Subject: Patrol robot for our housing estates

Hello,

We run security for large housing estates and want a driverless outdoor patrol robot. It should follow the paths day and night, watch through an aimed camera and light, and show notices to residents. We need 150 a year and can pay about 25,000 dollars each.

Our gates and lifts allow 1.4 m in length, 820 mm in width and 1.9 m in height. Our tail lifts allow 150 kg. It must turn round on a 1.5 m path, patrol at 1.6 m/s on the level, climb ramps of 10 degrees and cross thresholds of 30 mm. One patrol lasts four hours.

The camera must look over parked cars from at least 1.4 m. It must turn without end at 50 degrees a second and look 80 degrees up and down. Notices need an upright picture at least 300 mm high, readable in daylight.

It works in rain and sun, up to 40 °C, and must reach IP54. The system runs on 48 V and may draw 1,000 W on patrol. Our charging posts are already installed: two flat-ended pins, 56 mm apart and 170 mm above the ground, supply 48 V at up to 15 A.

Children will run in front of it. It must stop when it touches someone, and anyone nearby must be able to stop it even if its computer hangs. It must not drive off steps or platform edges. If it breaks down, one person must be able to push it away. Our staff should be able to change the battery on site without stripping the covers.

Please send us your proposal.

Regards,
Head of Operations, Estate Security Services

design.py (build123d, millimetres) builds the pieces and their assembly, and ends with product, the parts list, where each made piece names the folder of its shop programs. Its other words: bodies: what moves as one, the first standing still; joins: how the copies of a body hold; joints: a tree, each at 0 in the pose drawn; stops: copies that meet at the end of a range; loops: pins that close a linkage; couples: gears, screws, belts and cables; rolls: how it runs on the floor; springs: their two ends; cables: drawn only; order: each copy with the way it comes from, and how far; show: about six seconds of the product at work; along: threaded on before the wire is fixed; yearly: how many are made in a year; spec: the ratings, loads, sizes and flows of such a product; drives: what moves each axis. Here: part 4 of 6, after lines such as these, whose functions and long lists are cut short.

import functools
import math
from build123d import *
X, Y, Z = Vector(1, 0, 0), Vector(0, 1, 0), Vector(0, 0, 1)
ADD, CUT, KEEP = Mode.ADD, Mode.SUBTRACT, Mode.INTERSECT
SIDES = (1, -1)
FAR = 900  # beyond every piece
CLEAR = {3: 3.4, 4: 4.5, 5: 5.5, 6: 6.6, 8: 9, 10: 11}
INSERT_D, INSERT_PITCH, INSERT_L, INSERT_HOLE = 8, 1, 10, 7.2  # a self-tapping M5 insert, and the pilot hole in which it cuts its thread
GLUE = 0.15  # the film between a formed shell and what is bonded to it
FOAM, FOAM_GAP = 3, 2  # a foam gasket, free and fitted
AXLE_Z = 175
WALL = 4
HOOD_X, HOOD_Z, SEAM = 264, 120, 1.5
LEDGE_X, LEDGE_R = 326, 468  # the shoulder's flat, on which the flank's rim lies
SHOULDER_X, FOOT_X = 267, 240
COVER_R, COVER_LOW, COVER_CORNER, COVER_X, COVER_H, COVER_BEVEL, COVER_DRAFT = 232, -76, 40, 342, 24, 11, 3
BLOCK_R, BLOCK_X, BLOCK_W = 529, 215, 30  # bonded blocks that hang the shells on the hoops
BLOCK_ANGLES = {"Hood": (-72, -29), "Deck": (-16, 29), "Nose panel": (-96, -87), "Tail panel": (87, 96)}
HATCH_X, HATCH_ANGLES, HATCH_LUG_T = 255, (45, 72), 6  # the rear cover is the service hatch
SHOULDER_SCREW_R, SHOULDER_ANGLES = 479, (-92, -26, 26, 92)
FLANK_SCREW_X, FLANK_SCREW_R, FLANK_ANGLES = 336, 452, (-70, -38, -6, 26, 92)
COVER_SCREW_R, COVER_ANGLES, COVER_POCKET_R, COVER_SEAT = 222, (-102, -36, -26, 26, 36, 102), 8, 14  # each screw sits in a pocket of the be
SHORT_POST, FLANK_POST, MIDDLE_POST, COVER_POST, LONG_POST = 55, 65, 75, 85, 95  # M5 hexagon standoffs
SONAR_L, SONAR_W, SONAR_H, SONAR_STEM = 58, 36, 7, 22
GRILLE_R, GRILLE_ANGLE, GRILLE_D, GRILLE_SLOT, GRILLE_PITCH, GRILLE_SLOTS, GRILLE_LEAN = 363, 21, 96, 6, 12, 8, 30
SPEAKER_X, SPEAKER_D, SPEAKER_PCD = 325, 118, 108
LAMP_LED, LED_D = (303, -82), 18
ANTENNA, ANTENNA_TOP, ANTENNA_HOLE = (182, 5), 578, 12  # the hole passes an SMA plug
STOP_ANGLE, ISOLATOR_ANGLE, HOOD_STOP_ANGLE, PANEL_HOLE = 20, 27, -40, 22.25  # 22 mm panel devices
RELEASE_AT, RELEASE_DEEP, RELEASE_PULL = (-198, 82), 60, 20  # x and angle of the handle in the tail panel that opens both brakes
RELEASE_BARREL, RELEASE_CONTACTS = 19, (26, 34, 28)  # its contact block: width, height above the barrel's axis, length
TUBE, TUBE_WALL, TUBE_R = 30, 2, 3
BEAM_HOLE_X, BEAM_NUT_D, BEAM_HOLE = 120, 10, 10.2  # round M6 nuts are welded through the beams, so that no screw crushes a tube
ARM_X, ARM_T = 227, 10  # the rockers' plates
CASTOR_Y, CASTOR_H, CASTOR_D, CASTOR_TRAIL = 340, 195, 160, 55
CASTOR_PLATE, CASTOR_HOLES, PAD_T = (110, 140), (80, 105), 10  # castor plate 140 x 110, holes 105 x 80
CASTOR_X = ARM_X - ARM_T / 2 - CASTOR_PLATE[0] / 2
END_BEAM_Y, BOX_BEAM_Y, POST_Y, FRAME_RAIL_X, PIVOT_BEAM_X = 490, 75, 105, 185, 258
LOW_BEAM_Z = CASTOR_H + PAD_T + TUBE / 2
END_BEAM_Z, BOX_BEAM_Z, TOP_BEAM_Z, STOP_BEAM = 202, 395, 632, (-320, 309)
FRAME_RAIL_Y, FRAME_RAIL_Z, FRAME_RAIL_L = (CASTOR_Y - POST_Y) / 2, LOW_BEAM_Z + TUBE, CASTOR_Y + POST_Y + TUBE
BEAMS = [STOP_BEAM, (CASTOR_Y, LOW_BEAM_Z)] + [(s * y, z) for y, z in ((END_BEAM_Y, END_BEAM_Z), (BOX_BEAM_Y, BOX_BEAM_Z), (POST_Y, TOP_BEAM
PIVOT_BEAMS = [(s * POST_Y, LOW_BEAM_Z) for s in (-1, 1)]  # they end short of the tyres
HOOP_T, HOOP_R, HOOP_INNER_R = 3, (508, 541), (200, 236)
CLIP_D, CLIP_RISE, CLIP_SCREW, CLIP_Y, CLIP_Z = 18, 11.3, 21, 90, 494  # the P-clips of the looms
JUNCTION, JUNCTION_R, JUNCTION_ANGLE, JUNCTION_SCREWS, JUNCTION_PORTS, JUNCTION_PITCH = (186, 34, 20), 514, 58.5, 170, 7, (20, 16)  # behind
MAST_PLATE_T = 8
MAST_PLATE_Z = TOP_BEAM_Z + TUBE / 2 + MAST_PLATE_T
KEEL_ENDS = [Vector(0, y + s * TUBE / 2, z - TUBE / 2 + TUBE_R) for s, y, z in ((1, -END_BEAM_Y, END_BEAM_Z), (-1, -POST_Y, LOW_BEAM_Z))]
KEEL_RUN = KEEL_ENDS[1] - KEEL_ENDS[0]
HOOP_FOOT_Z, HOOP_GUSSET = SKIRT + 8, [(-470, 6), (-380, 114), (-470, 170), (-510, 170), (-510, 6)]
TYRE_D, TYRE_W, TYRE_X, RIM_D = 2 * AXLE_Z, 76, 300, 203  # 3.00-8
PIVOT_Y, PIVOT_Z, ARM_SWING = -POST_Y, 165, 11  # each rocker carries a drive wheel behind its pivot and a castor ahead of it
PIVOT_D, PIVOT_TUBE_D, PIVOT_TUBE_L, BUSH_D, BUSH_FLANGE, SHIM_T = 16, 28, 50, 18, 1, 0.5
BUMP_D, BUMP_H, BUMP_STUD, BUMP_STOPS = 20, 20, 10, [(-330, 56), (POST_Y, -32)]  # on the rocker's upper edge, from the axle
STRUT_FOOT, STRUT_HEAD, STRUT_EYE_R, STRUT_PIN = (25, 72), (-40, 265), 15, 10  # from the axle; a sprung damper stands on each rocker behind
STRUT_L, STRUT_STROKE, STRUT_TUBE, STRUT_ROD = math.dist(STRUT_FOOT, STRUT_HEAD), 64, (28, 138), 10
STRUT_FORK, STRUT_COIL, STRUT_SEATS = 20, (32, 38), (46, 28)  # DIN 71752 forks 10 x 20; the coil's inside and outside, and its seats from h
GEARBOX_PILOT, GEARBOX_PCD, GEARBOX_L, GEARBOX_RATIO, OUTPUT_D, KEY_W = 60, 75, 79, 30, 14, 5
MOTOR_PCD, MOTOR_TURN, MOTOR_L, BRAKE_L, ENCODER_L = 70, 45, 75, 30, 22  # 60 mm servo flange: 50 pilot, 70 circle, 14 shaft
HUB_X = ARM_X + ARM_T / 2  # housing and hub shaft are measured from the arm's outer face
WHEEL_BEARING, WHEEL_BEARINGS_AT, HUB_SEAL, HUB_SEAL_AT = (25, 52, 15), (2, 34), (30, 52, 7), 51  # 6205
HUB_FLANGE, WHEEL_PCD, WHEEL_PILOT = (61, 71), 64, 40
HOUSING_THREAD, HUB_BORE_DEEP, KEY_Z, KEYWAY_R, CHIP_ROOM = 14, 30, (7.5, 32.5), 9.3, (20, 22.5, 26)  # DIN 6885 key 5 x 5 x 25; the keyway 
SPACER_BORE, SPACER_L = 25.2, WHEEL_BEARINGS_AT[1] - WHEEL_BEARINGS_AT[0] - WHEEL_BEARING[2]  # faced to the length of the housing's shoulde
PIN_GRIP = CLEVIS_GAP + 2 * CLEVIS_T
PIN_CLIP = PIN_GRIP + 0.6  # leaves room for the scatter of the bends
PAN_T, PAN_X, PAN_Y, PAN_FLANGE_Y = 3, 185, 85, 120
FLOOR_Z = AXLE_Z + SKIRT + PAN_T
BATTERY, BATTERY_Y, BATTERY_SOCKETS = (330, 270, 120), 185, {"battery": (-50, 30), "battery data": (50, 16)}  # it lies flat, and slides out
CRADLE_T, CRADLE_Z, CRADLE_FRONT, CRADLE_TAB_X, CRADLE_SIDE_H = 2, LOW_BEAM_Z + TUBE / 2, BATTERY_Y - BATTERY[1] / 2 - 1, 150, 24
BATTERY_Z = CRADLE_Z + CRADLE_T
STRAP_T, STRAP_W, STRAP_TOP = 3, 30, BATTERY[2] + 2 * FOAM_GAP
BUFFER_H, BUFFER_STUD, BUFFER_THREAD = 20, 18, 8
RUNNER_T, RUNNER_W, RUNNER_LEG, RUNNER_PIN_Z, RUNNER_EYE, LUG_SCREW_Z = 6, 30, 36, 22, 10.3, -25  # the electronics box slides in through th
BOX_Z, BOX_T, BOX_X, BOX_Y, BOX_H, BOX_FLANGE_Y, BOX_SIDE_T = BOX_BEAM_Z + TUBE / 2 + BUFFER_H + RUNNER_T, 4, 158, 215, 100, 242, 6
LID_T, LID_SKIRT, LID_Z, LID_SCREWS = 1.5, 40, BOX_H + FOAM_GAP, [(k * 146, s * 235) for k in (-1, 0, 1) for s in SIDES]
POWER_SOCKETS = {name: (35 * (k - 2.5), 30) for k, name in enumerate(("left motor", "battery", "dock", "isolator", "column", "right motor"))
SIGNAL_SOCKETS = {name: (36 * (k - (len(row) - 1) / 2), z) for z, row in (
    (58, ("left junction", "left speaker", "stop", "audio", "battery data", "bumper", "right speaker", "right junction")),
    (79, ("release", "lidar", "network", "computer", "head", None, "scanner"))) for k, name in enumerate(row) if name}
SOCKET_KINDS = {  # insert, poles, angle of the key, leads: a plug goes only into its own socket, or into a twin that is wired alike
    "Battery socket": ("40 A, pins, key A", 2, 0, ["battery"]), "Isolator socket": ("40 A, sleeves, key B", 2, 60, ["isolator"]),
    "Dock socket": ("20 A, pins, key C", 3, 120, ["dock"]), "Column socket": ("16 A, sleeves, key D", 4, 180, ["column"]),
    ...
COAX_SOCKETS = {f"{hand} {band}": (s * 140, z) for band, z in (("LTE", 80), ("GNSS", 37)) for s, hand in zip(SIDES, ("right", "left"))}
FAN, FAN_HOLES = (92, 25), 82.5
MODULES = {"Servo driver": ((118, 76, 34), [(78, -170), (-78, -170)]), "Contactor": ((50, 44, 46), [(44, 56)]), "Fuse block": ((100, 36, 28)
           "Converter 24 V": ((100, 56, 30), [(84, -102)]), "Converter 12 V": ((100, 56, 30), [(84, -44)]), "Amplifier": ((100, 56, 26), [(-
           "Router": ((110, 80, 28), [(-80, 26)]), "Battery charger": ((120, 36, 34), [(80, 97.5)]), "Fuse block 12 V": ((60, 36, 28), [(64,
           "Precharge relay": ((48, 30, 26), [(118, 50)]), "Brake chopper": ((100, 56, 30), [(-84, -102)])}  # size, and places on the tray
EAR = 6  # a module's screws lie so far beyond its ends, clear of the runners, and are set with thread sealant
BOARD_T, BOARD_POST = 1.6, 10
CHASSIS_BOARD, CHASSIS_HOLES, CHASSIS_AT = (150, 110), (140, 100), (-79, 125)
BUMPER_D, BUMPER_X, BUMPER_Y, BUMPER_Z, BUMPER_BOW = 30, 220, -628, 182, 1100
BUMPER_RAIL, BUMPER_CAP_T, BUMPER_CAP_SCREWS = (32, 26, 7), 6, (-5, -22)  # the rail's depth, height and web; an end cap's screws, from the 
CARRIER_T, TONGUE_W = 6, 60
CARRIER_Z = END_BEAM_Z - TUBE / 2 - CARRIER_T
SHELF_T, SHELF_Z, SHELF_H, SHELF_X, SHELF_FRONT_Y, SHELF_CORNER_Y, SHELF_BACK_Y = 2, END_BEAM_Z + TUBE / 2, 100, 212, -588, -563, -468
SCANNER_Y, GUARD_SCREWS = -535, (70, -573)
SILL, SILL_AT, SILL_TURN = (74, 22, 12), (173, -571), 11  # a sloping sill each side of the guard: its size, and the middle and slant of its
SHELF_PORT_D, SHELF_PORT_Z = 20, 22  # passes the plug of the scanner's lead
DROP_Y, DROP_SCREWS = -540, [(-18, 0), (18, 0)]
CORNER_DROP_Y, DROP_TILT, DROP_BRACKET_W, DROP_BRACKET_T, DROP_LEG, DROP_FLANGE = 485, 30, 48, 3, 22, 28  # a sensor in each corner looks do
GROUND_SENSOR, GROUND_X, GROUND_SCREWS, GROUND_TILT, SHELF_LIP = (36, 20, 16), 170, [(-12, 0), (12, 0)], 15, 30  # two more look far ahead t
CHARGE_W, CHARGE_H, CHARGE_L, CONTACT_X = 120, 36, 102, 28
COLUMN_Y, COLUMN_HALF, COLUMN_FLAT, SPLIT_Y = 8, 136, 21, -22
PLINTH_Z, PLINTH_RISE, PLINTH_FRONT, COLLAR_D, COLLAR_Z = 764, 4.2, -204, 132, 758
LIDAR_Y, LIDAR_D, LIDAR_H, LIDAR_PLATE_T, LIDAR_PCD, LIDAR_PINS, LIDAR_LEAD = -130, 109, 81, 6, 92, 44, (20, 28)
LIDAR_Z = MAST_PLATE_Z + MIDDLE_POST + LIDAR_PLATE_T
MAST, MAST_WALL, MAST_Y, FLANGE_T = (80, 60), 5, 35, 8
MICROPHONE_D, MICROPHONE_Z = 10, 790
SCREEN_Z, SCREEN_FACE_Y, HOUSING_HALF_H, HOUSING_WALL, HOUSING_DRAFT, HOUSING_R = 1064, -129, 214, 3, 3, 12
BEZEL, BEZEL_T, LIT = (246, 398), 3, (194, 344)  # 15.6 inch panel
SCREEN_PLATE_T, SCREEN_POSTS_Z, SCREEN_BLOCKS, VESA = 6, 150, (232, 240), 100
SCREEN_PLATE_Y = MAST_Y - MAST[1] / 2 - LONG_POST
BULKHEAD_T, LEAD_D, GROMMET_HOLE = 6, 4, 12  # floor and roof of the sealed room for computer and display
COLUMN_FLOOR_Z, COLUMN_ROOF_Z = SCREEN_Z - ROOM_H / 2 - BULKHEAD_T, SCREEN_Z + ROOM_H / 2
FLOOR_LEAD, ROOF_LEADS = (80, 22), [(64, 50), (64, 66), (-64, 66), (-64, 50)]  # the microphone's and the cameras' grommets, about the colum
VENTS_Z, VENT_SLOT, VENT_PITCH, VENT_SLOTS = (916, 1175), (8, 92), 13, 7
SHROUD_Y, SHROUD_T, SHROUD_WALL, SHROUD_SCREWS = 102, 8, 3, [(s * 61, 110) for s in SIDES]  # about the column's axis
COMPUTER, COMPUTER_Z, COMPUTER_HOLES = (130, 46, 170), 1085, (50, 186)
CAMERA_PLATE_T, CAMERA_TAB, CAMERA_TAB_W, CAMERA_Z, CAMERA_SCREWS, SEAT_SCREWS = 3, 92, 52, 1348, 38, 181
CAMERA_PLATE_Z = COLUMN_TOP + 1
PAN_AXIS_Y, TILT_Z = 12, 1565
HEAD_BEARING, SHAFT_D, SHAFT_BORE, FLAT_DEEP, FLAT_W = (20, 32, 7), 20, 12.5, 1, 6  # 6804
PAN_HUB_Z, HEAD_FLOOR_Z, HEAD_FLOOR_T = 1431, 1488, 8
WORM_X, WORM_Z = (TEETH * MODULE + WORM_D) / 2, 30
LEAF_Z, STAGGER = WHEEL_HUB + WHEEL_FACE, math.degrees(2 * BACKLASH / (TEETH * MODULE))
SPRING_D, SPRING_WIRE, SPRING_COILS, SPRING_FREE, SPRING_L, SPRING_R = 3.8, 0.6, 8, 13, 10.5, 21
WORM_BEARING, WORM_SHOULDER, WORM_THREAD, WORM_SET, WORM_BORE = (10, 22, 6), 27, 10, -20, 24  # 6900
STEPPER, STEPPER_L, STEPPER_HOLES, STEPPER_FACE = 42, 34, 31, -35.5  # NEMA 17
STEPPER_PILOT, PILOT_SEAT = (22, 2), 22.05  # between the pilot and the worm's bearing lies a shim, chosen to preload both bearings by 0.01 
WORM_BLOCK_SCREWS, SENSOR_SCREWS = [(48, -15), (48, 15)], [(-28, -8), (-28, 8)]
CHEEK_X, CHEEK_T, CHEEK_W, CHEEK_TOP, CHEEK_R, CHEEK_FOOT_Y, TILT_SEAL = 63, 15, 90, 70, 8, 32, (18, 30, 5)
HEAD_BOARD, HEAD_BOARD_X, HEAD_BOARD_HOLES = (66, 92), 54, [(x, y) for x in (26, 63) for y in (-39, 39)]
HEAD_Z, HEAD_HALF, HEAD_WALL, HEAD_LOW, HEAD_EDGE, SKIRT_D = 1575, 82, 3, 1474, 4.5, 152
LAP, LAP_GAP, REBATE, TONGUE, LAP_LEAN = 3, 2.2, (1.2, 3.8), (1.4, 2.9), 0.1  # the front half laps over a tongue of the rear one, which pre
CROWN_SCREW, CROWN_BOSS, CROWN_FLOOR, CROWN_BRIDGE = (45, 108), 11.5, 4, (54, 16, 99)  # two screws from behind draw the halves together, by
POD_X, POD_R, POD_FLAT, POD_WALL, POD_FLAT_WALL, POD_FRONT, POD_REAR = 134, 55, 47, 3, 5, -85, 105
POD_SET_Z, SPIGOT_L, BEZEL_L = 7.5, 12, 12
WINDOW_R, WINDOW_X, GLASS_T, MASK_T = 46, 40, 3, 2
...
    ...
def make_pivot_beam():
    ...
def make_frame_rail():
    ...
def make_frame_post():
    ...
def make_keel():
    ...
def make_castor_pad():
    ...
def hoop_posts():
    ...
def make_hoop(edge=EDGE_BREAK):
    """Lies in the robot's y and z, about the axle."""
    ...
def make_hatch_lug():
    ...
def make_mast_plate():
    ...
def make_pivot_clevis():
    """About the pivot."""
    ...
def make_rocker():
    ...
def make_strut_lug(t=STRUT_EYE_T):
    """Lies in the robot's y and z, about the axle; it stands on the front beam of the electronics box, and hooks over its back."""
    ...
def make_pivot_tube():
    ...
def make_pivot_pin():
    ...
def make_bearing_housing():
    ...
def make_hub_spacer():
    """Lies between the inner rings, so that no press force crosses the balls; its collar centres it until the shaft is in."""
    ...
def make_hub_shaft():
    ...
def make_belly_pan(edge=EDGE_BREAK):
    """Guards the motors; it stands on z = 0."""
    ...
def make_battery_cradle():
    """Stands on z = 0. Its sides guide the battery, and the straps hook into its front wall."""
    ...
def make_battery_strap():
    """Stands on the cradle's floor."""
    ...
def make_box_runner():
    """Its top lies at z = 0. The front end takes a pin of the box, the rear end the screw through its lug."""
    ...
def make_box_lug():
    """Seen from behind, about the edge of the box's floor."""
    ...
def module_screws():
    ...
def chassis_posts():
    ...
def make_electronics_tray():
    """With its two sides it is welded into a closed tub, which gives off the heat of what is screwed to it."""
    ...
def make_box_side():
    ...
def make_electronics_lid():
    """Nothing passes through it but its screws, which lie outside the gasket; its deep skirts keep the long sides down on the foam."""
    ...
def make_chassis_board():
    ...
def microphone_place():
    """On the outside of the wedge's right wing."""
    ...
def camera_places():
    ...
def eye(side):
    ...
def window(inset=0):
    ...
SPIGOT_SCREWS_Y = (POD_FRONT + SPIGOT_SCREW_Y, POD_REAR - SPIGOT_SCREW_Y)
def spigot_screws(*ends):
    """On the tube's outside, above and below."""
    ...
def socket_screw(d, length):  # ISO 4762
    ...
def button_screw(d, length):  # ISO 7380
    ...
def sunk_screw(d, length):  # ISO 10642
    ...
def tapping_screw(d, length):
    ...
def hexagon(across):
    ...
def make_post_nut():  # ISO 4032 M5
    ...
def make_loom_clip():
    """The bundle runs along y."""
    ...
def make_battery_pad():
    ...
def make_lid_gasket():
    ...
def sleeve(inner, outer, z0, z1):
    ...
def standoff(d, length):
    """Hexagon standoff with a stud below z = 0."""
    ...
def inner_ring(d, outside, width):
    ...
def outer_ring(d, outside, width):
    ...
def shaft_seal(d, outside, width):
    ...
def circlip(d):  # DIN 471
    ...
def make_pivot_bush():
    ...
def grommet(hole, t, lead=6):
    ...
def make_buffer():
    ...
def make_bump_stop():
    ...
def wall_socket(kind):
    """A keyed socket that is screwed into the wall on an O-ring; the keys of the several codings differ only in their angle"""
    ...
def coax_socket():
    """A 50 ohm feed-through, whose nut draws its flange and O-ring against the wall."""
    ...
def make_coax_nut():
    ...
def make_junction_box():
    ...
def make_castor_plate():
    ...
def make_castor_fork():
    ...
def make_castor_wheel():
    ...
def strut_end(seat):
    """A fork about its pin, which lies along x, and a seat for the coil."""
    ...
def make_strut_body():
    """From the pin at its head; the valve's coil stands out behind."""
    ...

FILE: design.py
def make_strut_rod():
    """From the pin at its foot."""
    with BuildPart() as piston:
        strut_end(STRUT_SEATS[1])
        turn([(STRUT_COIL[0] - 1, STRUT_SEATS[1]), (STRUT_COIL[0] - 1, STRUT_SEATS[1] + 4), (STRUT_ROD, STRUT_SEATS[1] + 4), (STRUT_ROD, STRUT_L - STRUT_TUBE[1] + STRUT_STROKE / 2 + 20)])
    return piston.part


def make_strut_pin():
    half = STRUT_FORK / 2
    with BuildPart() as pin:
        turn([(14, -half - 2), (14, -half), (STRUT_PIN - 0.04, -half), (STRUT_PIN - 0.04, half + 3), (STRUT_PIN - 1, half + 3.5)])
        clip_groove(STRUT_PIN, half + 0.1)
    return pin.part


def make_tyre():
    r, w = TYRE_D / 2, TYRE_W / 2
    with BuildPart() as tyre:
        revolve(Plane.XZ * figure([(RIM_D / 2, 8 - w, 0), (135, -w, 40), (r, 4 - w, 22), (r, w - 4, 22), (135, w, 40), (RIM_D / 2, w - 8, 0)]), Axis.Z)
        for z in (-10, 0, 10):  # ribbed tread
            turn([(TYRE_D + 2, z - 1.5), (TYRE_D + 2, z + 1.5)], [(TYRE_D - 7, z - 1.5), (TYRE_D - 7, z + 1.5)], mode=CUT)
    return tyre.part


def make_rim():
    web, w = HUB_X + HUB_FLANGE[1] - TYRE_X, TYRE_W / 2 - 8
    with BuildPart() as rim:
        turn([(RIM_D, -w), (RIM_D, w)], [(RIM_D - 5, -w), (RIM_D - 5, web), (WHEEL_PILOT, web), (WHEEL_PILOT, web + 4), (RIM_D - 5, web + 4), (RIM_D - 5, w)])
        for d, holes in ((CLEAR[8], ring_of(WHEEL_PCD)), (34, ring_of(145, 6))):
            for x, y in holes:
                bore(d, (x, y, web), Z, 4)
    return rim.part


def make_gearbox():
    """Its flange's face lies at z = 0, and the output points along z."""
    with BuildPart() as case:
        prism(rounded(70, 70, 6), Plane.XY, -8, 0)
        prism(rounded(60, 60, 5), Plane.XY.rotated((0, 0, MOTOR_TURN)), -GEARBOX_L, 22 - GEARBOX_L)
        turn([(62, 22 - GEARBOX_L), (62, 0), (GEARBOX_PILOT - 0.02, 0), (GEARBOX_PILOT - 0.02, 3)])
        turn([(50, -GEARBOX_L), (50, 4 - GEARBOX_L), (30.2, 4 - GEARBOX_L), (30.2, -54), (46.2, -54), (46.2, -16), (20.1, -16), (20.1, 3)], mode=CUT)
        for x, y in ring_of(GEARBOX_PCD):
            bore(CLEAR[5], (x, y, 0), -Z, 8)
        for x, y in ring_of(MOTOR_PCD, start=45 + MOTOR_TURN):
            bore(4, (x, y, -GEARBOX_L), Z, 10)
    return case.part


def make_gearbox_output():
    with BuildPart() as carrier:
        turn([(46, -53.8), (46, -16.2), (20, -16.2), (20, 4), (OUTPUT_D - 0.02, 4), (OUTPUT_D - 0.02, 32.5), (OUTPUT_D - 1, 33)])
        bore(10.4, (0, 0, -54), Z, 20)
        block(4, 10, -KEY_W / 2, KEY_W / 2, *KEY_Z, CUT)
    return carrier.part


def make_gearbox_sun():
    """Measured from the motor's flange."""
    with BuildPart() as sun:
        turn([(30, 4.2), (30, GEARBOX_L - 54.2), (10, GEARBOX_L - 54.2), (10, GEARBOX_L - 35)])
        bore(OUTPUT_D, (0, 0, 0), Z, 22)
        block(0, 9.3, -KEY_W / 2, KEY_W / 2, 0, 22, CUT)
    return sun.part


def make_key():
    with BuildPart() as key:
        block(4, 4 + KEY_W, -KEY_W / 2, KEY_W / 2, *KEY_Z)
    return key.part


def motor_section():
    with BuildSketch() as sketch:
        Rectangle(60, 60)
        chamfer(sketch.vertices(), 17)
    return sketch.sketch


def make_motor_stator():
    with BuildPart() as stator:
        prism(rounded(60, 60, 5), Plane.XY, -8, 0)
        prism(motor_section(), Plane.XY, -MOTOR_L, -8)
        rod(49.98, (0, 0, 0), Z, 3)
        turn([(14.1, -MOTOR_L), (14.1, 8 - MOTOR_L), (31, 8 - MOTOR_L), (31, -12), (14.1, -12), (14.1, 3)], mode=CUT)
        for x, y in ring_of(MOTOR_PCD):
            bore(CLEAR[4], (x, y, 0), -Z, 8)
        rod(16, (0, 28, -50), Y, 14)  # socket for the hybrid cable
    return stator.part


def make_motor_rotor():
    with BuildPart() as rotor:
        turn([(14, -MOTOR_L - BRAKE_L - 10), (14, 8.2 - MOTOR_L), (30, 8.2 - MOTOR_L), (30, -12.2), (14, -12.2), (14, 22)])
        block(0, 9, -KEY_W / 2, KEY_W / 2, 5, 21)  # its key
    return rotor.part


def make_motor_brake():
    with BuildPart() as brake:
        prism(motor_section(), Plane.XY, -MOTOR_L - BRAKE_L, -MOTOR_L)
        bore(14.1, (0, 0, -MOTOR_L), -Z, BRAKE_L)
        block(-6, 6, 28, 40, -MOTOR_L - 24, -MOTOR_L - 6)  # the release lever's case, and the ferrule of its Bowden cable
        rod(8, (0, 40, -MOTOR_L - BRAKE_L / 2), Y, 8)
    return brake.part


def make_motor_encoder():
    rear = -MOTOR_L - BRAKE_L
    with BuildPart() as encoder:
        turn([(50, rear - ENCODER_L), (56, rear - ENCODER_L + 3), (56, rear)])
        bore(14.1, (0, 0, rear), -Z, 11)
    return encoder.part


def make_battery():
    with BuildPart() as battery:
        Box(*BATTERY, align=(Align.CENTER, Align.CENTER, Align.MIN))
        fillet(battery.edges(), 5)
        for x, d in BATTERY_SOCKETS.values():  # keyed sockets for power and for the management board's CAN
            rod(d, (x, BATTERY[1] / 2, BATTERY[2] / 2), Y, 14)
    return battery.part


def module(name):
    """A cased unit with two ears, cooling ribs and a socket on top."""
    length, width, high = MODULES[name][0]
    with BuildPart() as case:
        block(-length / 2 - 2 * EAR + 1, length / 2 + 2 * EAR - 1, -width / 2, width / 2, 0, 2)
        block(-length / 2, length / 2, -width / 2, width / 2, 2, high)
        with Locations((0, 0, high)), GridLocations(8, 0, int(length / 8) - 1, 1):
            Box(3, width, 6, mode=CUT)
        block(-length / 2 + 4, length / 2 - 4, -7, 7, high - 4, high + 4)
        for s in SIDES:
            bore(CLEAR[4], (s * (length / 2 + EAR), 0, 0), Z, 2)
    return case.part


def make_fan():
    with BuildPart() as fan:
        with BuildSketch():
            RectangleRounded(FAN[0], FAN[0], 4)
            Circle(FAN[0] / 2 - 1.5, mode=CUT)
            Circle(19)
            with PolarLocations(31, 7):
                Rectangle(28, 9, rotation=2)
            with Locations(corners(FAN_HOLES, FAN_HOLES)):
                Circle(CLEAR[4] / 2, mode=CUT)
        extrude(amount=FAN[1])
    return fan.part


def make_speaker():
    with BuildPart() as speaker:
        turn([(60, -37), (60, -21), (93, -3), (SPEAKER_D, -3), (SPEAKER_D, 0)], [(0, -37), (0, -10), (26, -14), (86, 0)])
        for x, y in ring_of(SPEAKER_PCD):
            bore(4, (x, y, 0), -Z, 3)
    return speaker.part


@functools.cache
def make_sonar():
    """A twin-eyed sensor whose stem is bedded in sealant in the shell."""
    with BuildPart() as sonar:
        with BuildSketch(Plane.XY.offset(2 * GLUE)):
            SlotOverall(SONAR_L, SONAR_W)
        extrude(amount=SONAR_H - 2 * GLUE, taper=15)
        fillet(sonar.edges().group_by(Axis.Z)[-1], 2.5)
        for s in SIDES:
            turn([(19, SONAR_H - 1), (19, SONAR_H)], [(16, SONAR_H - 1), (16, SONAR_H)], Pos(s * 11, 0, 0), CUT)
        turn([(SONAR_STEM - 3, -13), (SONAR_STEM - 0.16, -10), (SONAR_STEM - 0.16, 1)])
    return sonar.part


def make_led():
    with BuildPart() as led:
        turn([(LED_D - 2, -12), (LED_D - 0.1, -10), (LED_D - 0.1, -0.6)])
    return led.part


def make_antenna():
    with BuildPart() as puck:
        rod(32, (0, 0, 0), Z, 14)
        fillet(puck.edges().sort_by(Axis.Z)[-1], 3)
    return puck.part


def panel_device():
    """The fixed part of a 22 mm panel device."""
    with BuildPart() as body:
        turn([(22, -13), (22, 0), (29.5, 0), (29.5, 11)])
        bore(14.1, (0, 0, 11), -Z, 20)
    return body.part


def panel_contacts(width, length, deep):
    """They are clipped on behind the panel."""
    with BuildPart() as contacts:
        prism(rounded(29.5, 29.5, 2), Plane.XY, -19, -13)
        block(-width / 2, width / 2, -length / 2, length / 2, -deep, -19)
    return contacts.part


def make_panel_nut():
    with BuildPart() as nut:
        prism(hexagon(26), Plane.XY, -6, 0)
        bore(22, (0, 0, 0), -Z, 6)
    return nut.part


def make_stop_head():
    with BuildPart() as head:
        turn([(14, -4), (14, 20), (40, 20), (40, 39)])
        fillet(head.edges().sort_by(Axis.Z)[-1], 9.5)
    return head.part


def make_isolator_knob():
    with BuildPart() as knob:
        turn([(14, -8.8), (14, 11.2), (28, 11.2), (28, 16)])
        prism(figure([(-20, 16, 0), (20, 16, 0), (20, 28, 5), (-20, 28, 5)]), Plane.YZ, -5, 5)
    return knob.part


def make_release_body():
    with BuildPart() as body:
        add(panel_device())
        rod(RELEASE_BARREL, (0, 0, -13), -Z, RELEASE_DEEP - 13)
        bore(14.1, (0, 0, 0), -Z, RELEASE_DEEP - 15)
    return body.part


def make_release_contacts():
    """Clipped onto the barrel; the handle's stem forces both contacts open in its first 2 mm, before the cables pull."""
    width, high, length = RELEASE_CONTACTS
    with BuildPart() as contacts:
        block(-width / 2, width / 2, -width / 2, high, -RELEASE_DEEP, length - RELEASE_DEEP)
        bore(RELEASE_BARREL, (0, 0, 0), -Z, RELEASE_DEEP)
    return contacts.part


def make_release_handle():
    with BuildPart() as handle:
        turn([(14, 15.2 - RELEASE_DEEP), (14, 24)])
        prism(rounded(56, 14, 5), Plane.XY, 24, 36)
    return handle.part


def make_microphone():
    with BuildPart() as capsule:
        turn([(MICROPHONE_D - 1, -14), (MICROPHONE_D - 0.1, -13), (MICROPHONE_D - 0.1, 0), (13, 0), (12, 1.2)])
    return capsule.part


def make_bumper():
    """A rubber switch edge on its own aluminium rail, which lies under the carrier."""
    rail, (deep, high, web) = CARRIER_Z - BUMPER_Z, BUMPER_RAIL
    with BuildPart() as bumper:
        with BuildSketch(Plane.YZ):
            with Locations((BUMPER_Y, 0)):
                Circle(BUMPER_D / 2)
                with Locations((0, rail)):
                    Rectangle(deep, web, align=(Align.MIN, Align.MAX))
                with Locations((deep, rail)):
                    Rectangle(web, high, align=(Align.MAX, Align.MAX))
        revolve(axis=Axis((0, BUMPER_Y + BUMPER_BOW, 0), Z))
        block(-BUMPER_X, BUMPER_X, -FAR, 0, -FAR, FAR, KEEP)
        for x, y in bumper_screws():
            bore(4, (x, y, rail), -Z, 7)
        for s in SIDES:
            for y, z in cap_screws():
                bore(2.4, (s * BUMPER_X, y, z), X * -s, 9)
    return bumper.part


def make_scanner():
    with BuildPart() as scanner:
        prism(rounded(50, 50, 4), Plane.XY, 0, 28)
        turn([(48, 28), (48, 34), (40, 56), (44, 56), (44, 62)])
        for x, _ in scanner_screws():
            bore(3, (x, 0, 0), Z, 7)
    return scanner.part


def make_drop_sensor():
    with BuildPart() as sensor:
        block(-22, 22, -9, 9, 0, 3)
        block(-13, 13, -9, 9, 3, 18)
        for x, y in DROP_SCREWS:
            bore(CLEAR[3], (x, y, 0), Z, 3)
            bore(8, (x / 3, y, 18), -Z, 1)
    return sensor.part


def make_ground_sensor():
    width, high, deep = GROUND_SENSOR
    with BuildPart() as sensor:
        prism(rounded(width, high, 3), Plane.XY, 0, deep)
        prism(rounded(width - 12, high - 8, 2), Plane.XY, deep - 1, deep, CUT)
        for x, y in GROUND_SCREWS:
            bore(3, (x, y, 0), Z, 7)
    return sensor.part


def make_charge_block():
    """Hangs under the rearmost beam."""
    with BuildPart() as charge:
        block(-BEAM_HOLE_X - 12, BEAM_HOLE_X + 12, -TUBE / 2, TUBE / 2, -8, 0)
        prism(Pos(0, -CHARGE_H / 2) * rounded(CHARGE_W, CHARGE_H, 4), Plane.XZ, -CHARGE_L, 0)
        for s in SIDES:
            bore(CLEAR[6], (s * BEAM_HOLE_X, 0, 0), -Z, 8)
            bore(10, (s * CONTACT_X, CHARGE_L, -CHARGE_H / 2), -Y, 20)
    return charge.part


def make_charge_contact():
    with BuildPart() as contact:
        prism(rounded(40, 22, 3), Plane.XY, 0, 3)
        rod(10, (0, 0, 0), -Z, 18)
    return contact.part


# ================================================================ bought units of column and head
LIDAR_WINDOW = (COLLAR_Z - LIDAR_Z - 1, 72)


def make_lidar():
    low, high = LIDAR_WINDOW
    with BuildPart() as lidar:
        turn([(LIDAR_D, 0), (LIDAR_D, low), (LIDAR_D - 8, low), (LIDAR_D - 8, high), (LIDAR_D, high), (LIDAR_D, LIDAR_H - 3), (LIDAR_D - 6, LIDAR_H)])
        bore(6.35, (0, 0, 0), Z, 9)  # 1/4-20
        for s in SIDES:
            bore(4.05, (s * LIDAR_PINS, 0, 0), Z, 6)
    return lidar.part


DISPLAY_FRONT = SCREEN_PLATE_Y - SCREEN_PLATE_T - SCREEN_FACE_Y - HOUSING_WALL - FOAM_GAP


def make_display():
    with BuildPart() as display:
        block(-65, 65, -65, 65, 0, 14)
        block(-LIT[0] / 2 - 10, LIT[0] / 2 + 10, -LIT[1] / 2 - 10, LIT[1] / 2 + 10, 14, DISPLAY_FRONT)
        for x, y in corners(VESA, VESA):
            bore(4, (x, y, 0), Z, 8)
    return display.part


def make_display_glass():
    with BuildPart() as glass:
        block(-LIT[0] / 2, LIT[0] / 2, -LIT[1] / 2, LIT[1] / 2, DISPLAY_FRONT, DISPLAY_FRONT + FOAM_GAP + HOUSING_WALL + BEZEL_T)
    return glass.part


def make_computer():
    width, deep, high = COMPUTER
    with BuildPart() as computer:
        block(-width / 2, width / 2, -high / 2, high / 2, 0, deep)
        block(-35, 35, -COMPUTER_HOLES[1] / 2 - 7, COMPUTER_HOLES[1] / 2 + 7, 0, 2)
        with Locations((0, 0, deep)), GridLocations(8, 0, 15, 1):
            Box(5, high, 20, mode=CUT)
        for x, y in corners(*COMPUTER_HOLES):
            bore(CLEAR[4], (x, y, 0), Z, 2)
    return computer.part


def make_band_camera():
    with BuildPart() as camera:
        block(-24, 24, -16, 16, 0, 3)
        block(-15, 15, -15, 15, 3, 19)
        turn([(14, 19), (14, 25), (18, 25), (18, 31), (12, 33)])
        for s in SIDES:
            bore(CLEAR[3], (s * CAMERA_SCREWS / 2, 0, 0), Z, 3)
    return camera.part


def make_stepper():  # NEMA 17
    with BuildPart() as stepper:
        with BuildSketch() as section:
            Rectangle(STEPPER, STEPPER)
            chamfer(section.vertices(), 4)
        extrude(amount=-STEPPER_L)
        turn([(STEPPER_PILOT[0], 0), (STEPPER_PILOT[0], STEPPER_PILOT[1])], [(8, 0), (8, STEPPER_PILOT[1])])
        turn([(5.1, 4 - STEPPER_L), (5.1, -26), (22, -26), (22, -8), (5.1, -8), (5.1, 0)], mode=CUT)
        for x, y in corners(STEPPER_HOLES, STEPPER_HOLES):
            bore(3, (x, y, 0), -Z, 4.5)
    return stepper.part


def make_stepper_rotor():
    with BuildPart() as rotor:
        turn([(5, 4.2 - STEPPER_L), (5, -25.8), (21.6, -25.8), (21.6, -8.2), (5, -8.2), (5, 0), (4.98, 0), (4.98, 24)])
        block(-5, -2, -5, 5, 9, 24, CUT)
    return rotor.part


def make_home_sensor():
    with BuildPart() as sensor:
        block(-32, -24, -12, 12, 0, 3)
        block(-32, -18, -4.5, 4.5, 0, 12)
        for x, y in SENSOR_SCREWS:
            bore(CLEAR[3], (x, y, 0), Z, 3)
    return sensor.part


def make_slip_ring():
    with BuildPart() as stator:
        turn([(SHAFT_BORE - 0.1, -20), (SHAFT_BORE - 0.1, 0), (20, 0), (20, 2)])
        turn([(8.1, -17), (8.1, -2), (6.1, -2), (6.1, 2)], mode=CUT)
    return stator.part


def make_slip_ring_rotor():
    with BuildPart() as rotor:
        turn([(8, -16.9), (8, -2.1), (6, -2.1), (6, 6)])
    return rotor.part


def make_eye_camera():
    with BuildPart() as camera:
        rod(16, (0, 0, 0), Z, 6.5)
        block(-11, 11, -11, 11, -22, 0)
    return camera.part


def pod_glass(wiper):
    with BuildPart() as glass:
        with BuildSketch():
            add(window(0.5))
            if wiper:
                with Locations((0, WIPER_Z - 4)):
                    SlotCenterToCenter(8, WIPER_BOSS + 0.8, rotation=90, mode=CUT)
        extrude(amount=GLASS_T)
    return glass.part


def make_zoom_camera():
    with BuildPart() as camera:
        block(-25, 25, -70, 25, ZOOM_LOW, -ZOOM_LOW)
        turn([(44, 0), (44, 22)], [(0, 0), (0, 21.5), (20, 21), (38, 19), (40, 22)], at((0, -70, 0), -Y))
        for y in ZOOM_SCREWS_Y:
            bore(3, (0, y, ZOOM_LOW), Z, 6)
    return camera.part


def make_emitter_lens():
    with BuildPart() as lens:
        turn([(9, -20), (9, -16), (20, -3), (20, 0)], [(0, -20), (0, -1), (8, -1), (10, 0)])
    return lens.part


def make_servo():
    with BuildPart() as servo:
        block(-16.7, 6.1, -6.1, 6.1, -15.9, 6.8)
        block(-21.4, 10.9, -6.1, 6.1, 0, 2.5)
        rod(11.6, (0, 0, 6.8), Z, 4)
        bore(4.9, (0, 0, 10.8), -Z, 8)
        for x in SERVO_HOLES:
            bore(2.3, (x, 0, 0), Z, 2.5)
    return servo.part


# ================================================================ places; of a pair, the one on +x comes first
def up(z):
    return Pos(0, 0, z)


def over(z):
    """Upside down at z, for a screw that goes in from below."""
    return at((0, 0, z), -Z, X)


def spread(places, points, then=Location()):
    """Each of the points (x, y) in each of the places."""
    return [place * Pos(x, y, 0) * then for place in places for x, y in points]


def each(places, *thens):
    return [place * then for place in places for then in thens]


def abeam(x, y=0, z=AXLE_Z):
    """On both flanks, with z pointing outward and y up."""
    return [at((s * x, y, z), X * s, Y * s) for s in SIDES]


def plates(x, t, y=0, z=AXLE_Z):
    """For two plates of one pattern, which reach outward from x."""
    return [at((x, y, z), X, Y), at((-x - t, y, z), X, Y)]


def on_hoops(x, radius, angles):
    return [at((s * x, y, AXLE_Z + z), X * s, Y) for s in SIDES for y, z in (polar(radius, a) for a in angles)]


def leaning(angle):
    return [AXLE * Rot(-angle, 0, 0) * facing(s) for s in SIDES]


AXLE = up(AXLE_Z)
FLANKS = leaning(0)
BLOCKS = [place * Pos(HOOD_X, 0, BLOCK_R) for pair in BLOCK_ANGLES.values() for angle in pair for place in leaning(angle)]
SPEAKERS = each(leaning(GRILLE_ANGLE), at((SPEAKER_X, 0, GRILLE_R), X, Y))
ANTENNAS = each(leaning(ANTENNA[1]), Pos(ANTENNA[0], 0, ANTENNA_TOP))
WHITE_SONARS = each([AXLE], *hood_sonars(-1), *hood_sonars(1)) + each(FLANKS, *corner_sonars())
BLACK_SONARS = each([AXLE], *flank_sonars(1), *flank_sonars(-1))
CORNER_LEDS = each(FLANKS, *[on_shoulder(LAMP_LED[0], end * LAMP_LED[1]) for end in SIDES])
TAIL_LEDS = each([AXLE], tail_led(1), tail_led(-1))
STOP, ISOLATOR, HOOD_STOP = (AXLE * on_dome(0, angle) for angle in (STOP_ANGLE, ISOLATOR_ANGLE, HOOD_STOP_ANGLE))
RELEASE = AXLE * on_dome(*RELEASE_AT) * up(0.1)
CASTORS = [Pos(x, y, CASTOR_H) for x, y in corners(2 * CASTOR_X, 2 * CASTOR_Y)]
CASTOR_AXLES = each(CASTORS, at((0, CASTOR_TRAIL, CASTOR_D / 2 - CASTOR_H), X))
PIVOTS, HUBS, WHEELS = abeam(ARM_X, PIVOT_Y, PIVOT_Z), abeam(HUB_X), abeam(TYRE_X)
STRUT_RUN = Vector(0, *STRUT_FOOT) - Vector(0, *STRUT_HEAD)
STRUTS = [AXLE * at((s * ARM_X, *STRUT_HEAD), STRUT_RUN, -X) for s in SIDES]
STRUT_PINS = [AXLE * at((s * ARM_X, *eye), X * -s, STRUT_RUN) for s in SIDES for eye in (STRUT_HEAD, STRUT_FOOT)]
GEARBOXES = each(HUBS, up(-ARM_T))
MOTORS = [place * Location((0, 0, -GEARBOX_L), (0, 0, s * MOTOR_TURN)) for place, s in zip(GEARBOXES, SIDES)]
PAN_BOLTS, BUFFERS = corners(2 * BEAM_HOLE_X, 2 * POST_Y), corners(2 * BEAM_HOLE_X, 2 * BOX_BEAM_Y)
STRAPS, RUNNERS = ([Pos(s * BEAM_HOLE_X, 0, z) for s in SIDES] for z in (BATTERY_Z, BOX_Z))
JUNCTIONS = [AXLE * radial(s * HOOD_X, JUNCTION_R, JUNCTION_ANGLE) * at((0, 0, 0), X * -s, -Y) for s in SIDES]
TRAY, SCANNER_SHELF, CHARGER = up(BOX_Z), up(SHELF_Z), Pos(0, END_BEAM_Y, END_BEAM_Z - TUBE / 2)
DROP_BRACKETS = [AXLE * Pos(s * (HOOD_X + HOOP_T), end * CORNER_DROP_Y, HOOP_FOOT_Z) * facing(s) for s in SIDES for end in (-1, 1)]
DROP_SENSORS = [Pos(s * BEAM_HOLE_X, DROP_Y, 0) * over(CARRIER_Z) for s in SIDES] + each(DROP_BRACKETS, drop_seat())
GROUND_SENSORS = each([SCANNER_SHELF], *ground_seats())
BEAM_NUTS = [Pos(s * BEAM_HOLE_X, y, z - TUBE / 2) for y, z in BEAMS + PIVOT_BEAMS for s in SIDES]
HATCH_SCREWS = each([AXLE], *hatch_screws())
POST_NUTS = [at((s * HOOD_X, y, AXLE_Z + z), X * -s, Y) for s in SIDES for y, z in hoop_posts()]
CLIPS = [at((x, y, CLIP_Z), X * -math.copysign(1, x), Z) for x, y in corners(2 * HOOD_X, 2 * CLIP_Y)]
TRAY_FLOOR = TRAY * up(BOX_T)
WALL_SOCKETS = {name: TRAY * at((x, BOX_Y + BOX_T, z), Y, X) for name, (x, z) in {**POWER_SOCKETS, **SIGNAL_SOCKETS, **COAX_SOCKETS}.items()}
SOCKETS_OF = {kind: [WALL_SOCKETS[name] for name in leads] for kind, (*_, leads) in SOCKET_KINDS.items()}
COAXES = [WALL_SOCKETS[name] for name in COAX_SOCKETS]
CHASSIS_SEAT = TRAY_FLOOR * Pos(*CHASSIS_AT, BOARD_POST)
LIDAR = Pos(0, LIDAR_Y, LIDAR_Z)
MAST_FRONT, MAST_REAR = (at((0, MAST_Y + s * MAST[1] / 2, 0), Y * s, X * -s) for s in (-1, 1))
SCREEN_PLATE = at((0, SCREEN_PLATE_Y - SCREEN_PLATE_T, SCREEN_Z), -Y, X)  # its front
SCREEN = at((0, SPLIT_Y, SCREEN_Z), -Y, X)
COLUMN = Pos(0, COLUMN_Y, 0)
BULKHEADS = each([COLUMN], up(COLUMN_FLOOR_Z), up(COLUMN_ROOF_Z))
GROMMETS = spread(BULKHEADS[:1], [FLOOR_LEAD], up(BULKHEAD_T)) + spread(BULKHEADS[1:], ROOF_LEADS, up(BULKHEAD_T))
SHROUD, COLUMN_FAN = BULKHEADS[0] * up(BULKHEAD_T), COLUMN * at((0, SHROUD_Y, VENTS_Z[0]), -Y, X)
VENTS = [COLUMN * at((0, COLUMN_HALF, z), Y, -X) for z in VENTS_Z]
MICROPHONE = up(PLINTH_Z) * microphone_place()
BAND_CAMERAS = each([COLUMN * up(CAMERA_PLATE_Z)], *camera_places())
PAN, TILT = Pos(0, PAN_AXIS_Y, 0), Pos(0, PAN_AXIS_Y, TILT_Z)
HEAD_FLOOR = PAN * up(HEAD_FLOOR_Z)
CHEEKS = [TILT * at((s * CHEEK_X, 0, 0), X * -s, Z) for s in SIDES]

HEAD_BOARD_SEAT = CHEEKS[0] * Pos(HEAD_BOARD_X, 0, BOARD_POST)
WORM_GEARS = [HEAD_FLOOR, CHEEKS[1]]  # pan, tilt
HOME_SENSORS = [HEAD_FLOOR, CHEEKS[1] * Rot(0, 0, 90)]
WORMS = each(WORM_GEARS, at((WORM_X, 0, WORM_Z), Y, X))
STEPPERS = each(WORMS, up(STEPPER_FACE))
MESH_SPRINGS = each(WORM_GEARS, *[facing(s) * at((SPRING_R, SPRING_L / 2, LEAF_Z), -Y) for s in SIDES])
PAN_BEARINGS = [PAN * up(PAN_HUB_Z), HEAD_FLOOR * up(-HEAD_BEARING[2])]
TILT_BEARINGS = each(CHEEKS, up(-HEAD_BEARING[2]))
WORM_BEARINGS = each(WORMS, up(WORM_SHOULDER), up(-WORM_SHOULDER - WORM_BEARING[2]))
HEAD_HALVES = [PAN * up(HEAD_Z) * facing(s) for s in SIDES]
EYES = [HEAD_HALVES[0] * eye(s) for s in SIDES]
POD_HUBS = [TILT * at((s * (POD_X - POD_FLAT), 0, 0), X * s, Z * s) for s in SIDES]
LAMP_POD, CAMERA_POD = (TILT * Pos(s * POD_X, 0, 0) for s in SIDES)
PODS = [LAMP_POD, CAMERA_POD * Rot(0, 180, 0)]
POD_CAPS = each(PODS, Location((0, POD_FRONT + POD_REAR, 0), (180, 0, 0)))
SPIGOT_SCREWS = each(PODS, *spigot_screws(*SPIGOT_SCREWS_Y))
LAMP_GLASS, CAMERA_GLASS = each([LAMP_POD, CAMERA_POD], at((0, POD_FRONT - BEZEL_L + GLASS_T, 0), -Y, X))
LAMP_SEAT = LAMP_POD * at((0, POD_FRONT + SPIGOT_L + BOARD_T, 0), -Y, X)
SERVO = CAMERA_POD * at((0, SERVO_Y, WIPER_Z), -Y, X)
JAW_GASKETS = [HEAD_HALVES[0], Pos(0, FOAM - 2 * (LAP + LAP_GAP), 0) * HEAD_HALVES[1]]
CROWN_SCREWS = [HEAD_HALVES[0] * at((s * CROWN_SCREW[0], 0, CROWN_SCREW[1]), Y) for s in SIDES]
WIPER = CAMERA_GLASS * Location((0, WIPER_Z, GLASS_T), (0, 0, WIPER_PARK))
SET_SCREW = SHAFT_D / 2 - FLAT_DEEP + 6

if __name__ == "__main__":
    assembly = Compound(children=[
        # frame
        *[Pos(0, y, z) * make_cross_beam() for y, z in BEAMS],  # Cross beam
        *[Pos(0, y, z) * make_pivot_beam() for y, z in PIVOT_BEAMS],  # Pivot beam
        *[Location((s * FRAME_RAIL_X, FRAME_RAIL_Y, FRAME_RAIL_Z), (0, 0, 90)) * make_frame_rail() for s in SIDES],  # Frame rail
        *[at((x, y, (FRAME_RAIL_Z + TOP_BEAM_Z) / 2), Y, Z) * make_frame_post() for x, y in corners(2 * FRAME_RAIL_X, 2 * POST_Y)],  # Frame post
        Plane(KEEL_ENDS[0], X, X.cross(KEEL_RUN)).location * make_keel(),  # Keel-1
        *[place * make_castor_pad() for place in CASTORS],  # Castor pad
        *[place * make_hoop() for place in plates(HOOD_X, HOOP_T)],  # Hoop
        up(MAST_PLATE_Z - MAST_PLATE_T) * make_mast_plate(),  # Mast plate-1
        *[Pos(s * ARM_X, PIVOT_Y, PIVOT_Z) * make_pivot_clevis() for s in SIDES],  # Pivot clevis
        up(CRADLE_Z) * make_battery_cradle(),  # Battery cradle-1
        *[place * sleeve(6, BEAM_NUT_D, 0, TUBE) for place in BEAM_NUTS],  # Beam nut
        *[place * up(-WALL - GLUE - HATCH_LUG_T) * make_hatch_lug() for place in HATCH_SCREWS],  # Hatch lug
        *[place * make_loom_clip() for place in CLIPS],  # Loom clip
        *[place * Pos(CLIP_SCREW, 0, 0) * over(-HOOP_T) * button_screw(5, 10) for place in CLIPS],  # Clip screw
        *[place * Location((CLIP_SCREW, 0, 1.8), (0, 0, 30)) * make_post_nut() for place in CLIPS],  # Clip nut
        *[place * make_junction_box() for place in JUNCTIONS],  # Junction box
        *[place * Pos(s * JUNCTION_SCREWS / 2, 0, 0) * over(-HOOP_T) * button_screw(5, 10) for place in JUNCTIONS for s in SIDES],  # Junction screw
        # castors
        *[place * make_castor_plate() for place in CASTORS],  # Castor plate
        *[place * make_castor_fork() for place in CASTORS],  # Castor fork
        *[place * make_castor_wheel() for place in CASTOR_AXLES],  # Castor wheel
        *[place * socket_screw(10, 14) for place in spread(CASTORS, corners(*CASTOR_HOLES), over(-4))],  # Castor screw
        # suspension
        *[place * make_rocker() for place in plates(HUB_X - ARM_T, ARM_T)],  # Rocker
        *[place * make_pivot_tube() for place in PIVOTS],  # Pivot tube
        *[place * make_pivot_bush() for place in each(PIVOTS, up(PIVOT_TUBE_L / 2), over(-PIVOT_TUBE_L / 2))],  # Pivot bush
        *[place * up(-PIN_GRIP / 2) * make_pivot_pin() for place in PIVOTS],  # Pivot pin
        *[place * up(PIN_CLIP - PIN_GRIP / 2) * circlip(PIVOT_D) for place in PIVOTS],  # Pivot circlip
        *[place * sleeve(PIVOT_D + 0.1, 22, 0, SHIM_T) for place in each(PIVOTS, up(PIVOT_TUBE_L / 2 + BUSH_FLANGE), over(-PIVOT_TUBE_L / 2 - BUSH_FLANGE))],  # Pivot shim
        *[Pos(s * ARM_X, y, AXLE_Z + z) * make_bump_stop() for s in SIDES for y, z in BUMP_STOPS],  # Bump stop
        *[place * make_strut_lug() for place in plates(HUB_X - ARM_T, ARM_T)],  # Strut lug
        *[place * make_strut_body() for place in STRUTS],  # Strut body
        *[place * over(STRUT_L) * make_strut_rod() for place in STRUTS],  # Strut rod
        *[place * up(STRUT_SEATS[0]) * sleeve(*STRUT_COIL, 0, STRUT_L - sum(STRUT_SEATS)) for place in STRUTS],  # Strut spring
        *[place * make_strut_pin() for place in STRUT_PINS],  # Strut pin
        *[place * up(STRUT_FORK / 2 + 0.1) * circlip(STRUT_PIN) for place in STRUT_PINS],  # Strut circlip
        # drives
        *[place * make_bearing_housing() for place in HUBS],  # Bearing housing
        *[place * outer_ring(*WHEEL_BEARING) for place in each(HUBS, *map(up, WHEEL_BEARINGS_AT))],  # Hub outer ring
        *[place * inner_ring(*WHEEL_BEARING) for place in each(HUBS, *map(up, WHEEL_BEARINGS_AT))],  # Hub inner ring
        *[place * up(WHEEL_BEARINGS_AT[1] - SPACER_L) * make_hub_spacer() for place in HUBS],  # Hub spacer
        *[place * up(HUB_SEAL_AT) * shaft_seal(*HUB_SEAL) for place in HUBS],  # Hub seal
        *[place * make_hub_shaft() for place in HUBS],  # Hub shaft
        *[place * over(WHEEL_BEARINGS_AT[0]) * circlip(WHEEL_BEARING[0]) for place in HUBS],  # Hub circlip
        *[place * make_gearbox() for place in GEARBOXES],  # Gearbox case
        *[place * make_gearbox_output() for place in GEARBOXES],  # Gearbox output
        *[place * make_gearbox_sun() for place in MOTORS],  # Gearbox sun
        *[place * make_key() for place in GEARBOXES],  # Key
        *[place * socket_screw(5, 30) for place in spread(GEARBOXES, ring_of(GEARBOX_PCD), over(-8))],  # Gearbox screw
        *[place * make_motor_stator() for place in MOTORS],  # Motor stator
        *[place * make_motor_rotor() for place in MOTORS],  # Motor rotor
        *[place * make_motor_brake() for place in MOTORS],  # Motor brake
        *[place * make_motor_encoder() for place in MOTORS],  # Motor encoder
        *[place * socket_screw(4, 16) for place in spread(MOTORS, ring_of(MOTOR_PCD), over(-8))],  # Motor screw
        *[place * make_rim() for place in WHEELS],  # Rim
        *[place * make_tyre() for place in WHEELS],  # Tyre
        *[place * socket_screw(8, 14) for place in spread(HUBS, ring_of(WHEEL_PCD), up(HUB_FLANGE[1] + 4))],  # Wheel screw
        # battery
        up(FLOOR_Z - PAN_T) * make_belly_pan(),  # Belly pan-1
        *[Pos(x, y, 0) * over(LOW_BEAM_Z - TUBE / 2 - PAN_T) * socket_screw(6, 16) for x, y in PAN_BOLTS],  # Pan bolt
        Pos(0, BATTERY_Y, BATTERY_Z) * make_battery(),  # Battery-1
        *[place * make_battery_strap() for place in STRAPS],  # Battery strap
        *[place * Pos(0, BATTERY_Y, STRAP_TOP) * make_battery_pad() for place in STRAPS],  # Battery pad
        *[place * Pos(0, CASTOR_Y, STRAP_T) * socket_screw(6, 16) for place in STRAPS],  # Battery screw
        # electronics
        *[Pos(x, y, BOX_Z - RUNNER_T - BUFFER_H) * make_buffer() for x, y in BUFFERS],  # Buffer
        *[place * make_box_runner() for place in RUNNERS],  # Box runner
        *[place * sunk_screw(6, 12) for place in spread([TRAY], BUFFERS)],  # Runner screw
        TRAY * make_electronics_tray(),  # Electronics tray-1
        *[place * make_box_side() for place in plates(BOX_X, BOX_SIDE_T, 0, BOX_Z)],  # Box side
        *[place * at((0, BOX_Y + BOX_T, 0), Y, -X) * make_box_lug() for place in RUNNERS],  # Box lug
        *[place * at((0, -BOX_Y - BOX_T, RUNNER_PIN_Z), -Y) * socket_screw(6, 8) for place in RUNNERS],  # Box pin
        *[place * at((0, BOX_Y + 2 * BOX_T, LUG_SCREW_Z), Y) * socket_screw(6, 12) for place in RUNNERS],  # Box screw
        *[place * wall_socket("Battery socket") for place in SOCKETS_OF["Battery socket"]],  # Battery socket
        *[place * wall_socket("Isolator socket") for place in SOCKETS_OF["Isolator socket"]],  # Isolator socket
        *[place * wall_socket("Dock socket") for place in SOCKETS_OF["Dock socket"]],  # Dock socket
        *[place * wall_socket("Column socket") for place in SOCKETS_OF["Column socket"]],  # Column socket
        *[place * wall_socket("Right motor socket") for place in SOCKETS_OF["Right motor socket"]],  # Right motor socket
        *[place * wall_socket("Left motor socket") for place in SOCKETS_OF["Left motor socket"]],  # Left motor socket
        *[place * wall_socket("Stop socket") for place in SOCKETS_OF["Stop socket"]],  # Stop socket
        *[place * wall_socket("Bumper socket") for place in SOCKETS_OF["Bumper socket"]],  # Bumper socket
        *[place * wall_socket("Release socket") for place in SOCKETS_OF["Release socket"]],  # Release socket
        *[place * wall_socket("Junction socket") for place in SOCKETS_OF["Junction socket"]],  # Junction socket
        *[place * wall_socket("CAN socket") for place in SOCKETS_OF["CAN socket"]],  # CAN socket
        *[place * wall_socket("Audio socket") for place in SOCKETS_OF["Audio socket"]],  # Audio socket
        *[place * wall_socket("Speaker socket") for place in SOCKETS_OF["Speaker socket"]],  # Speaker socket
        *[place * wall_socket("Head socket") for place in SOCKETS_OF["Head socket"]],  # Head socket
        *[place * wall_socket("Network socket") for place in SOCKETS_OF["Network socket"]],  # Network socket
        *[place * wall_socket("Lidar socket") for place in SOCKETS_OF["Lidar socket"]],  # Lidar socket
        *[place * coax_socket() for place in COAXES[:2]],  # LTE socket
        *[place * coax_socket() for place in COAXES[2:]],  # GNSS socket
        *[place * over(-BOX_T) * make_coax_nut() for place in COAXES],  # Coax nut
        *[place * module("Servo driver") for place in spread([TRAY_FLOOR], MODULES["Servo driver"][1])],  # Servo driver
        *[place * module("Contactor") for place in spread([TRAY_FLOOR], MODULES["Contactor"][1])],  # Contactor
        *[place * module("Fuse block") for place in spread([TRAY_FLOOR], MODULES["Fuse block"][1])],  # Fuse block
        *[place * module("Converter 24 V") for place in spread([TRAY_FLOOR], MODULES["Converter 24 V"][1])],  # Converter 24 V
        *[place * module("Converter 12 V") for place in spread([TRAY_FLOOR], MODULES["Converter 12 V"][1])],  # Converter 12 V
        *[place * module("Amplifier") for place in spread([TRAY_FLOOR], MODULES["Amplifier"][1])],  # Amplifier
        *[place * module("Router") for place in spread([TRAY_FLOOR], MODULES["Router"][1])],  # Router
        *[place * module("Battery charger") for place in spread([TRAY_FLOOR], MODULES["Battery charger"][1])],  # Battery charger
        *[place * module("Fuse block 12 V") for place in spread([TRAY_FLOOR], MODULES["Fuse block 12 V"][1])],  # Fuse block 12 V
        *[place * module("Precharge relay") for place in spread([TRAY_FLOOR], MODULES["Precharge relay"][1])],  # Precharge relay
        *[place * module("Brake chopper") for place in spread([TRAY_FLOOR], MODULES["Brake chopper"][1])],  # Brake chopper
        *[place * socket_screw(4, 6) for place in spread([TRAY_FLOOR], module_screws(), up(2))],  # Module screw
        *[place * standoff(3, BOARD_POST) for place in spread([TRAY_FLOOR], chassis_posts())],  # Chassis post
        CHASSIS_SEAT * make_chassis_board(),  # Chassis board-1
        *[place * socket_screw(3, 6) for place in spread([TRAY_FLOOR], chassis_posts(), up(BOARD_POST + BOARD_T))],  # Chassis screw
        TRAY * make_electronics_lid(),  # Electronics lid-1
        TRAY * up(LID_Z) * make_lid_gasket(),  # Lid gasket-1
        *[place * sleeve(4.3, 9, 0, FOAM_GAP) for place in spread([TRAY], LID_SCREWS, up(BOX_H))],  # Lid spacer
        *[place * socket_screw(4, 8) for place in spread([TRAY], LID_SCREWS, up(LID_Z + LID_T))],  # Lid screw
        # nose and tail
        SCANNER_SHELF * make_scanner_shelf(),  # Scanner shelf-1
        SCANNER_SHELF * at((0, SHELF_BACK_Y + SHELF_T / 2, SHELF_PORT_Z), Y) * grommet(SHELF_PORT_D, SHELF_T),  # Shelf grommet-1
        SCANNER_SHELF * Pos(0, SCANNER_Y, SHELF_T) * make_scanner(),  # Scanner-1
        *[place * socket_screw(3, 8) for place in spread([SCANNER_SHELF], scanner_screws(), over(0))],  # Scanner screw
        SCANNER_SHELF * up(SHELF_T) * make_scanner_guard(),  # Scanner guard-1
        *[SCANNER_SHELF * Pos(s * GUARD_SCREWS[0], GUARD_SCREWS[1], 0) * over(0) * tapping_screw(4.2, 16) for s in SIDES],  # Guard screw
        *[SCANNER_SHELF * Location((s * SILL_AT[0], SILL_AT[1], SHELF_T), (0, 0, s * SILL_TURN)) * make_slot_sill() for s in SIDES],  # Slot sill
        up(CARRIER_Z) * make_bumper_carrier(),  # Bumper carrier-1
        up(BUMPER_Z) * make_bumper(),  # Bumper-1
        *[Pos(x, y, CARRIER_Z + CARRIER_T) * button_screw(4, 12) for x, y in bumper_screws()],  # Bumper screw
        *[place * make_bumper_cap() for place in plates(BUMPER_X, BUMPER_CAP_T, 0, BUMPER_Z)],  # Bumper cap
        *[at((s * (BUMPER_X + BUMPER_CAP_T), y, BUMPER_Z + z), X * s) * tapping_screw(2.9, 13) for s in SIDES for y, z in cap_screws()],  # Bumper cap screw
        *[Pos(s * BEAM_HOLE_X, -END_BEAM_Y, SHELF_Z + SHELF_T) * socket_screw(6, 12) for s in SIDES],  # Shelf bolt
        *[Pos(s * BEAM_HOLE_X, -END_BEAM_Y, 0) * over(CARRIER_Z) * socket_screw(6, 16) for s in SIDES],  # Carrier bolt
        *[place * make_drop_bracket() for place in DROP_BRACKETS],  # Drop bracket
        *[place * make_drop_sensor() for place in DROP_SENSORS],  # Drop sensor
        *[place * socket_screw(3, 8) for place in spread(DROP_SENSORS, DROP_SCREWS, up(3))],  # Drop screw
        *[place * make_ground_sensor() for place in GROUND_SENSORS],  # Ground sensor
        *[place * socket_screw(3, 8) for place in spread(GROUND_SENSORS, GROUND_SCREWS, over(-SHELF_T))],  # Ground sensor screw
        CHARGER * make_charge_block(),  # Charge block-1
        *[CHARGER * at((s * CONTACT_X, CHARGE_L, -CHARGE_H / 2), Y, X) * make_charge_contact() for s in SIDES],  # Charge contact
        *[CHARGER * Pos(s * BEAM_HOLE_X, 0, 0) * over(-8) * socket_screw(6, 16) for s in SIDES],  # Tail bolt
        # base shells
        AXLE * make_hood(),  # Hood-1
        AXLE * make_deck(),  # Deck-1
        AXLE * make_rear_cover(),  # Rear cover-1
        *[place * button_screw(5, 10) for place in HATCH_SCREWS],  # Hatch screw
        AXLE * make_nose_panel(),  # Nose panel-1
        AXLE * make_tail_panel(),  # Tail panel-1
        *[place * make_shell_block() for place in BLOCKS],  # Shell block
        *[place * at((0, 0, 0), X) * sleeve(5, INSERT_D, -INSERT_L, 0) for place in BLOCKS],  # Block insert
        *[place * at((HOOP_T, 0, 0), X) * button_screw(5, 10) for place in BLOCKS],  # Block screw
        *[place * make_shoulder() for place in FLANKS],  # Shoulder
        *[place * standoff(5, SHORT_POST) for place in on_hoops(SHOULDER_X, SHOULDER_SCREW_R, SHOULDER_ANGLES)],  # Shoulder post
        *[place * sunk_screw(5, 16) for place in on_hoops(LEDGE_X, SHOULDER_SCREW_R, SHOULDER_ANGLES)],  # Shoulder screw
        AXLE * make_right_flank(),  # Right flank-1
        AXLE * make_left_flank(),  # Left flank-1
        *[place * standoff(5, FLANK_POST) for place in on_hoops(SHOULDER_X, FLANK_SCREW_R, FLANK_ANGLES)],  # Flank post
        *[place * button_screw(5, 12) for place in on_hoops(FLANK_SCREW_X, FLANK_SCREW_R, FLANK_ANGLES)],  # Flank screw
        *[place * make_wheel_cover() for place in abeam(COVER_X)],  # Wheel cover
        *[place * standoff(5, COVER_POST) for place in on_hoops(SHOULDER_X, COVER_SCREW_R, COVER_ANGLES)],  # Cover post
        *[place * button_screw(5, 12) for place in on_hoops(COVER_X + COVER_SEAT, COVER_SCREW_R, COVER_ANGLES)],  # Cover screw
        *[place * make_post_nut() for place in POST_NUTS],  # Post nut
        # what the shells carry
        *[place * make_sonar() for place in WHITE_SONARS],  # White sonar
        *[place * make_sonar() for place in BLACK_SONARS],  # Black sonar

        *[place * make_led() for place in CORNER_LEDS],  # Corner lamp
        *[place * make_led() for place in TAIL_LEDS],  # Tail lamp
        AXLE * make_right_lamp_lens(),  # Right lamp lens-1
        AXLE * make_left_lamp_lens(),  # Left lamp lens-1
        AXLE * make_right_lamp_frame(),  # Right lamp frame-1
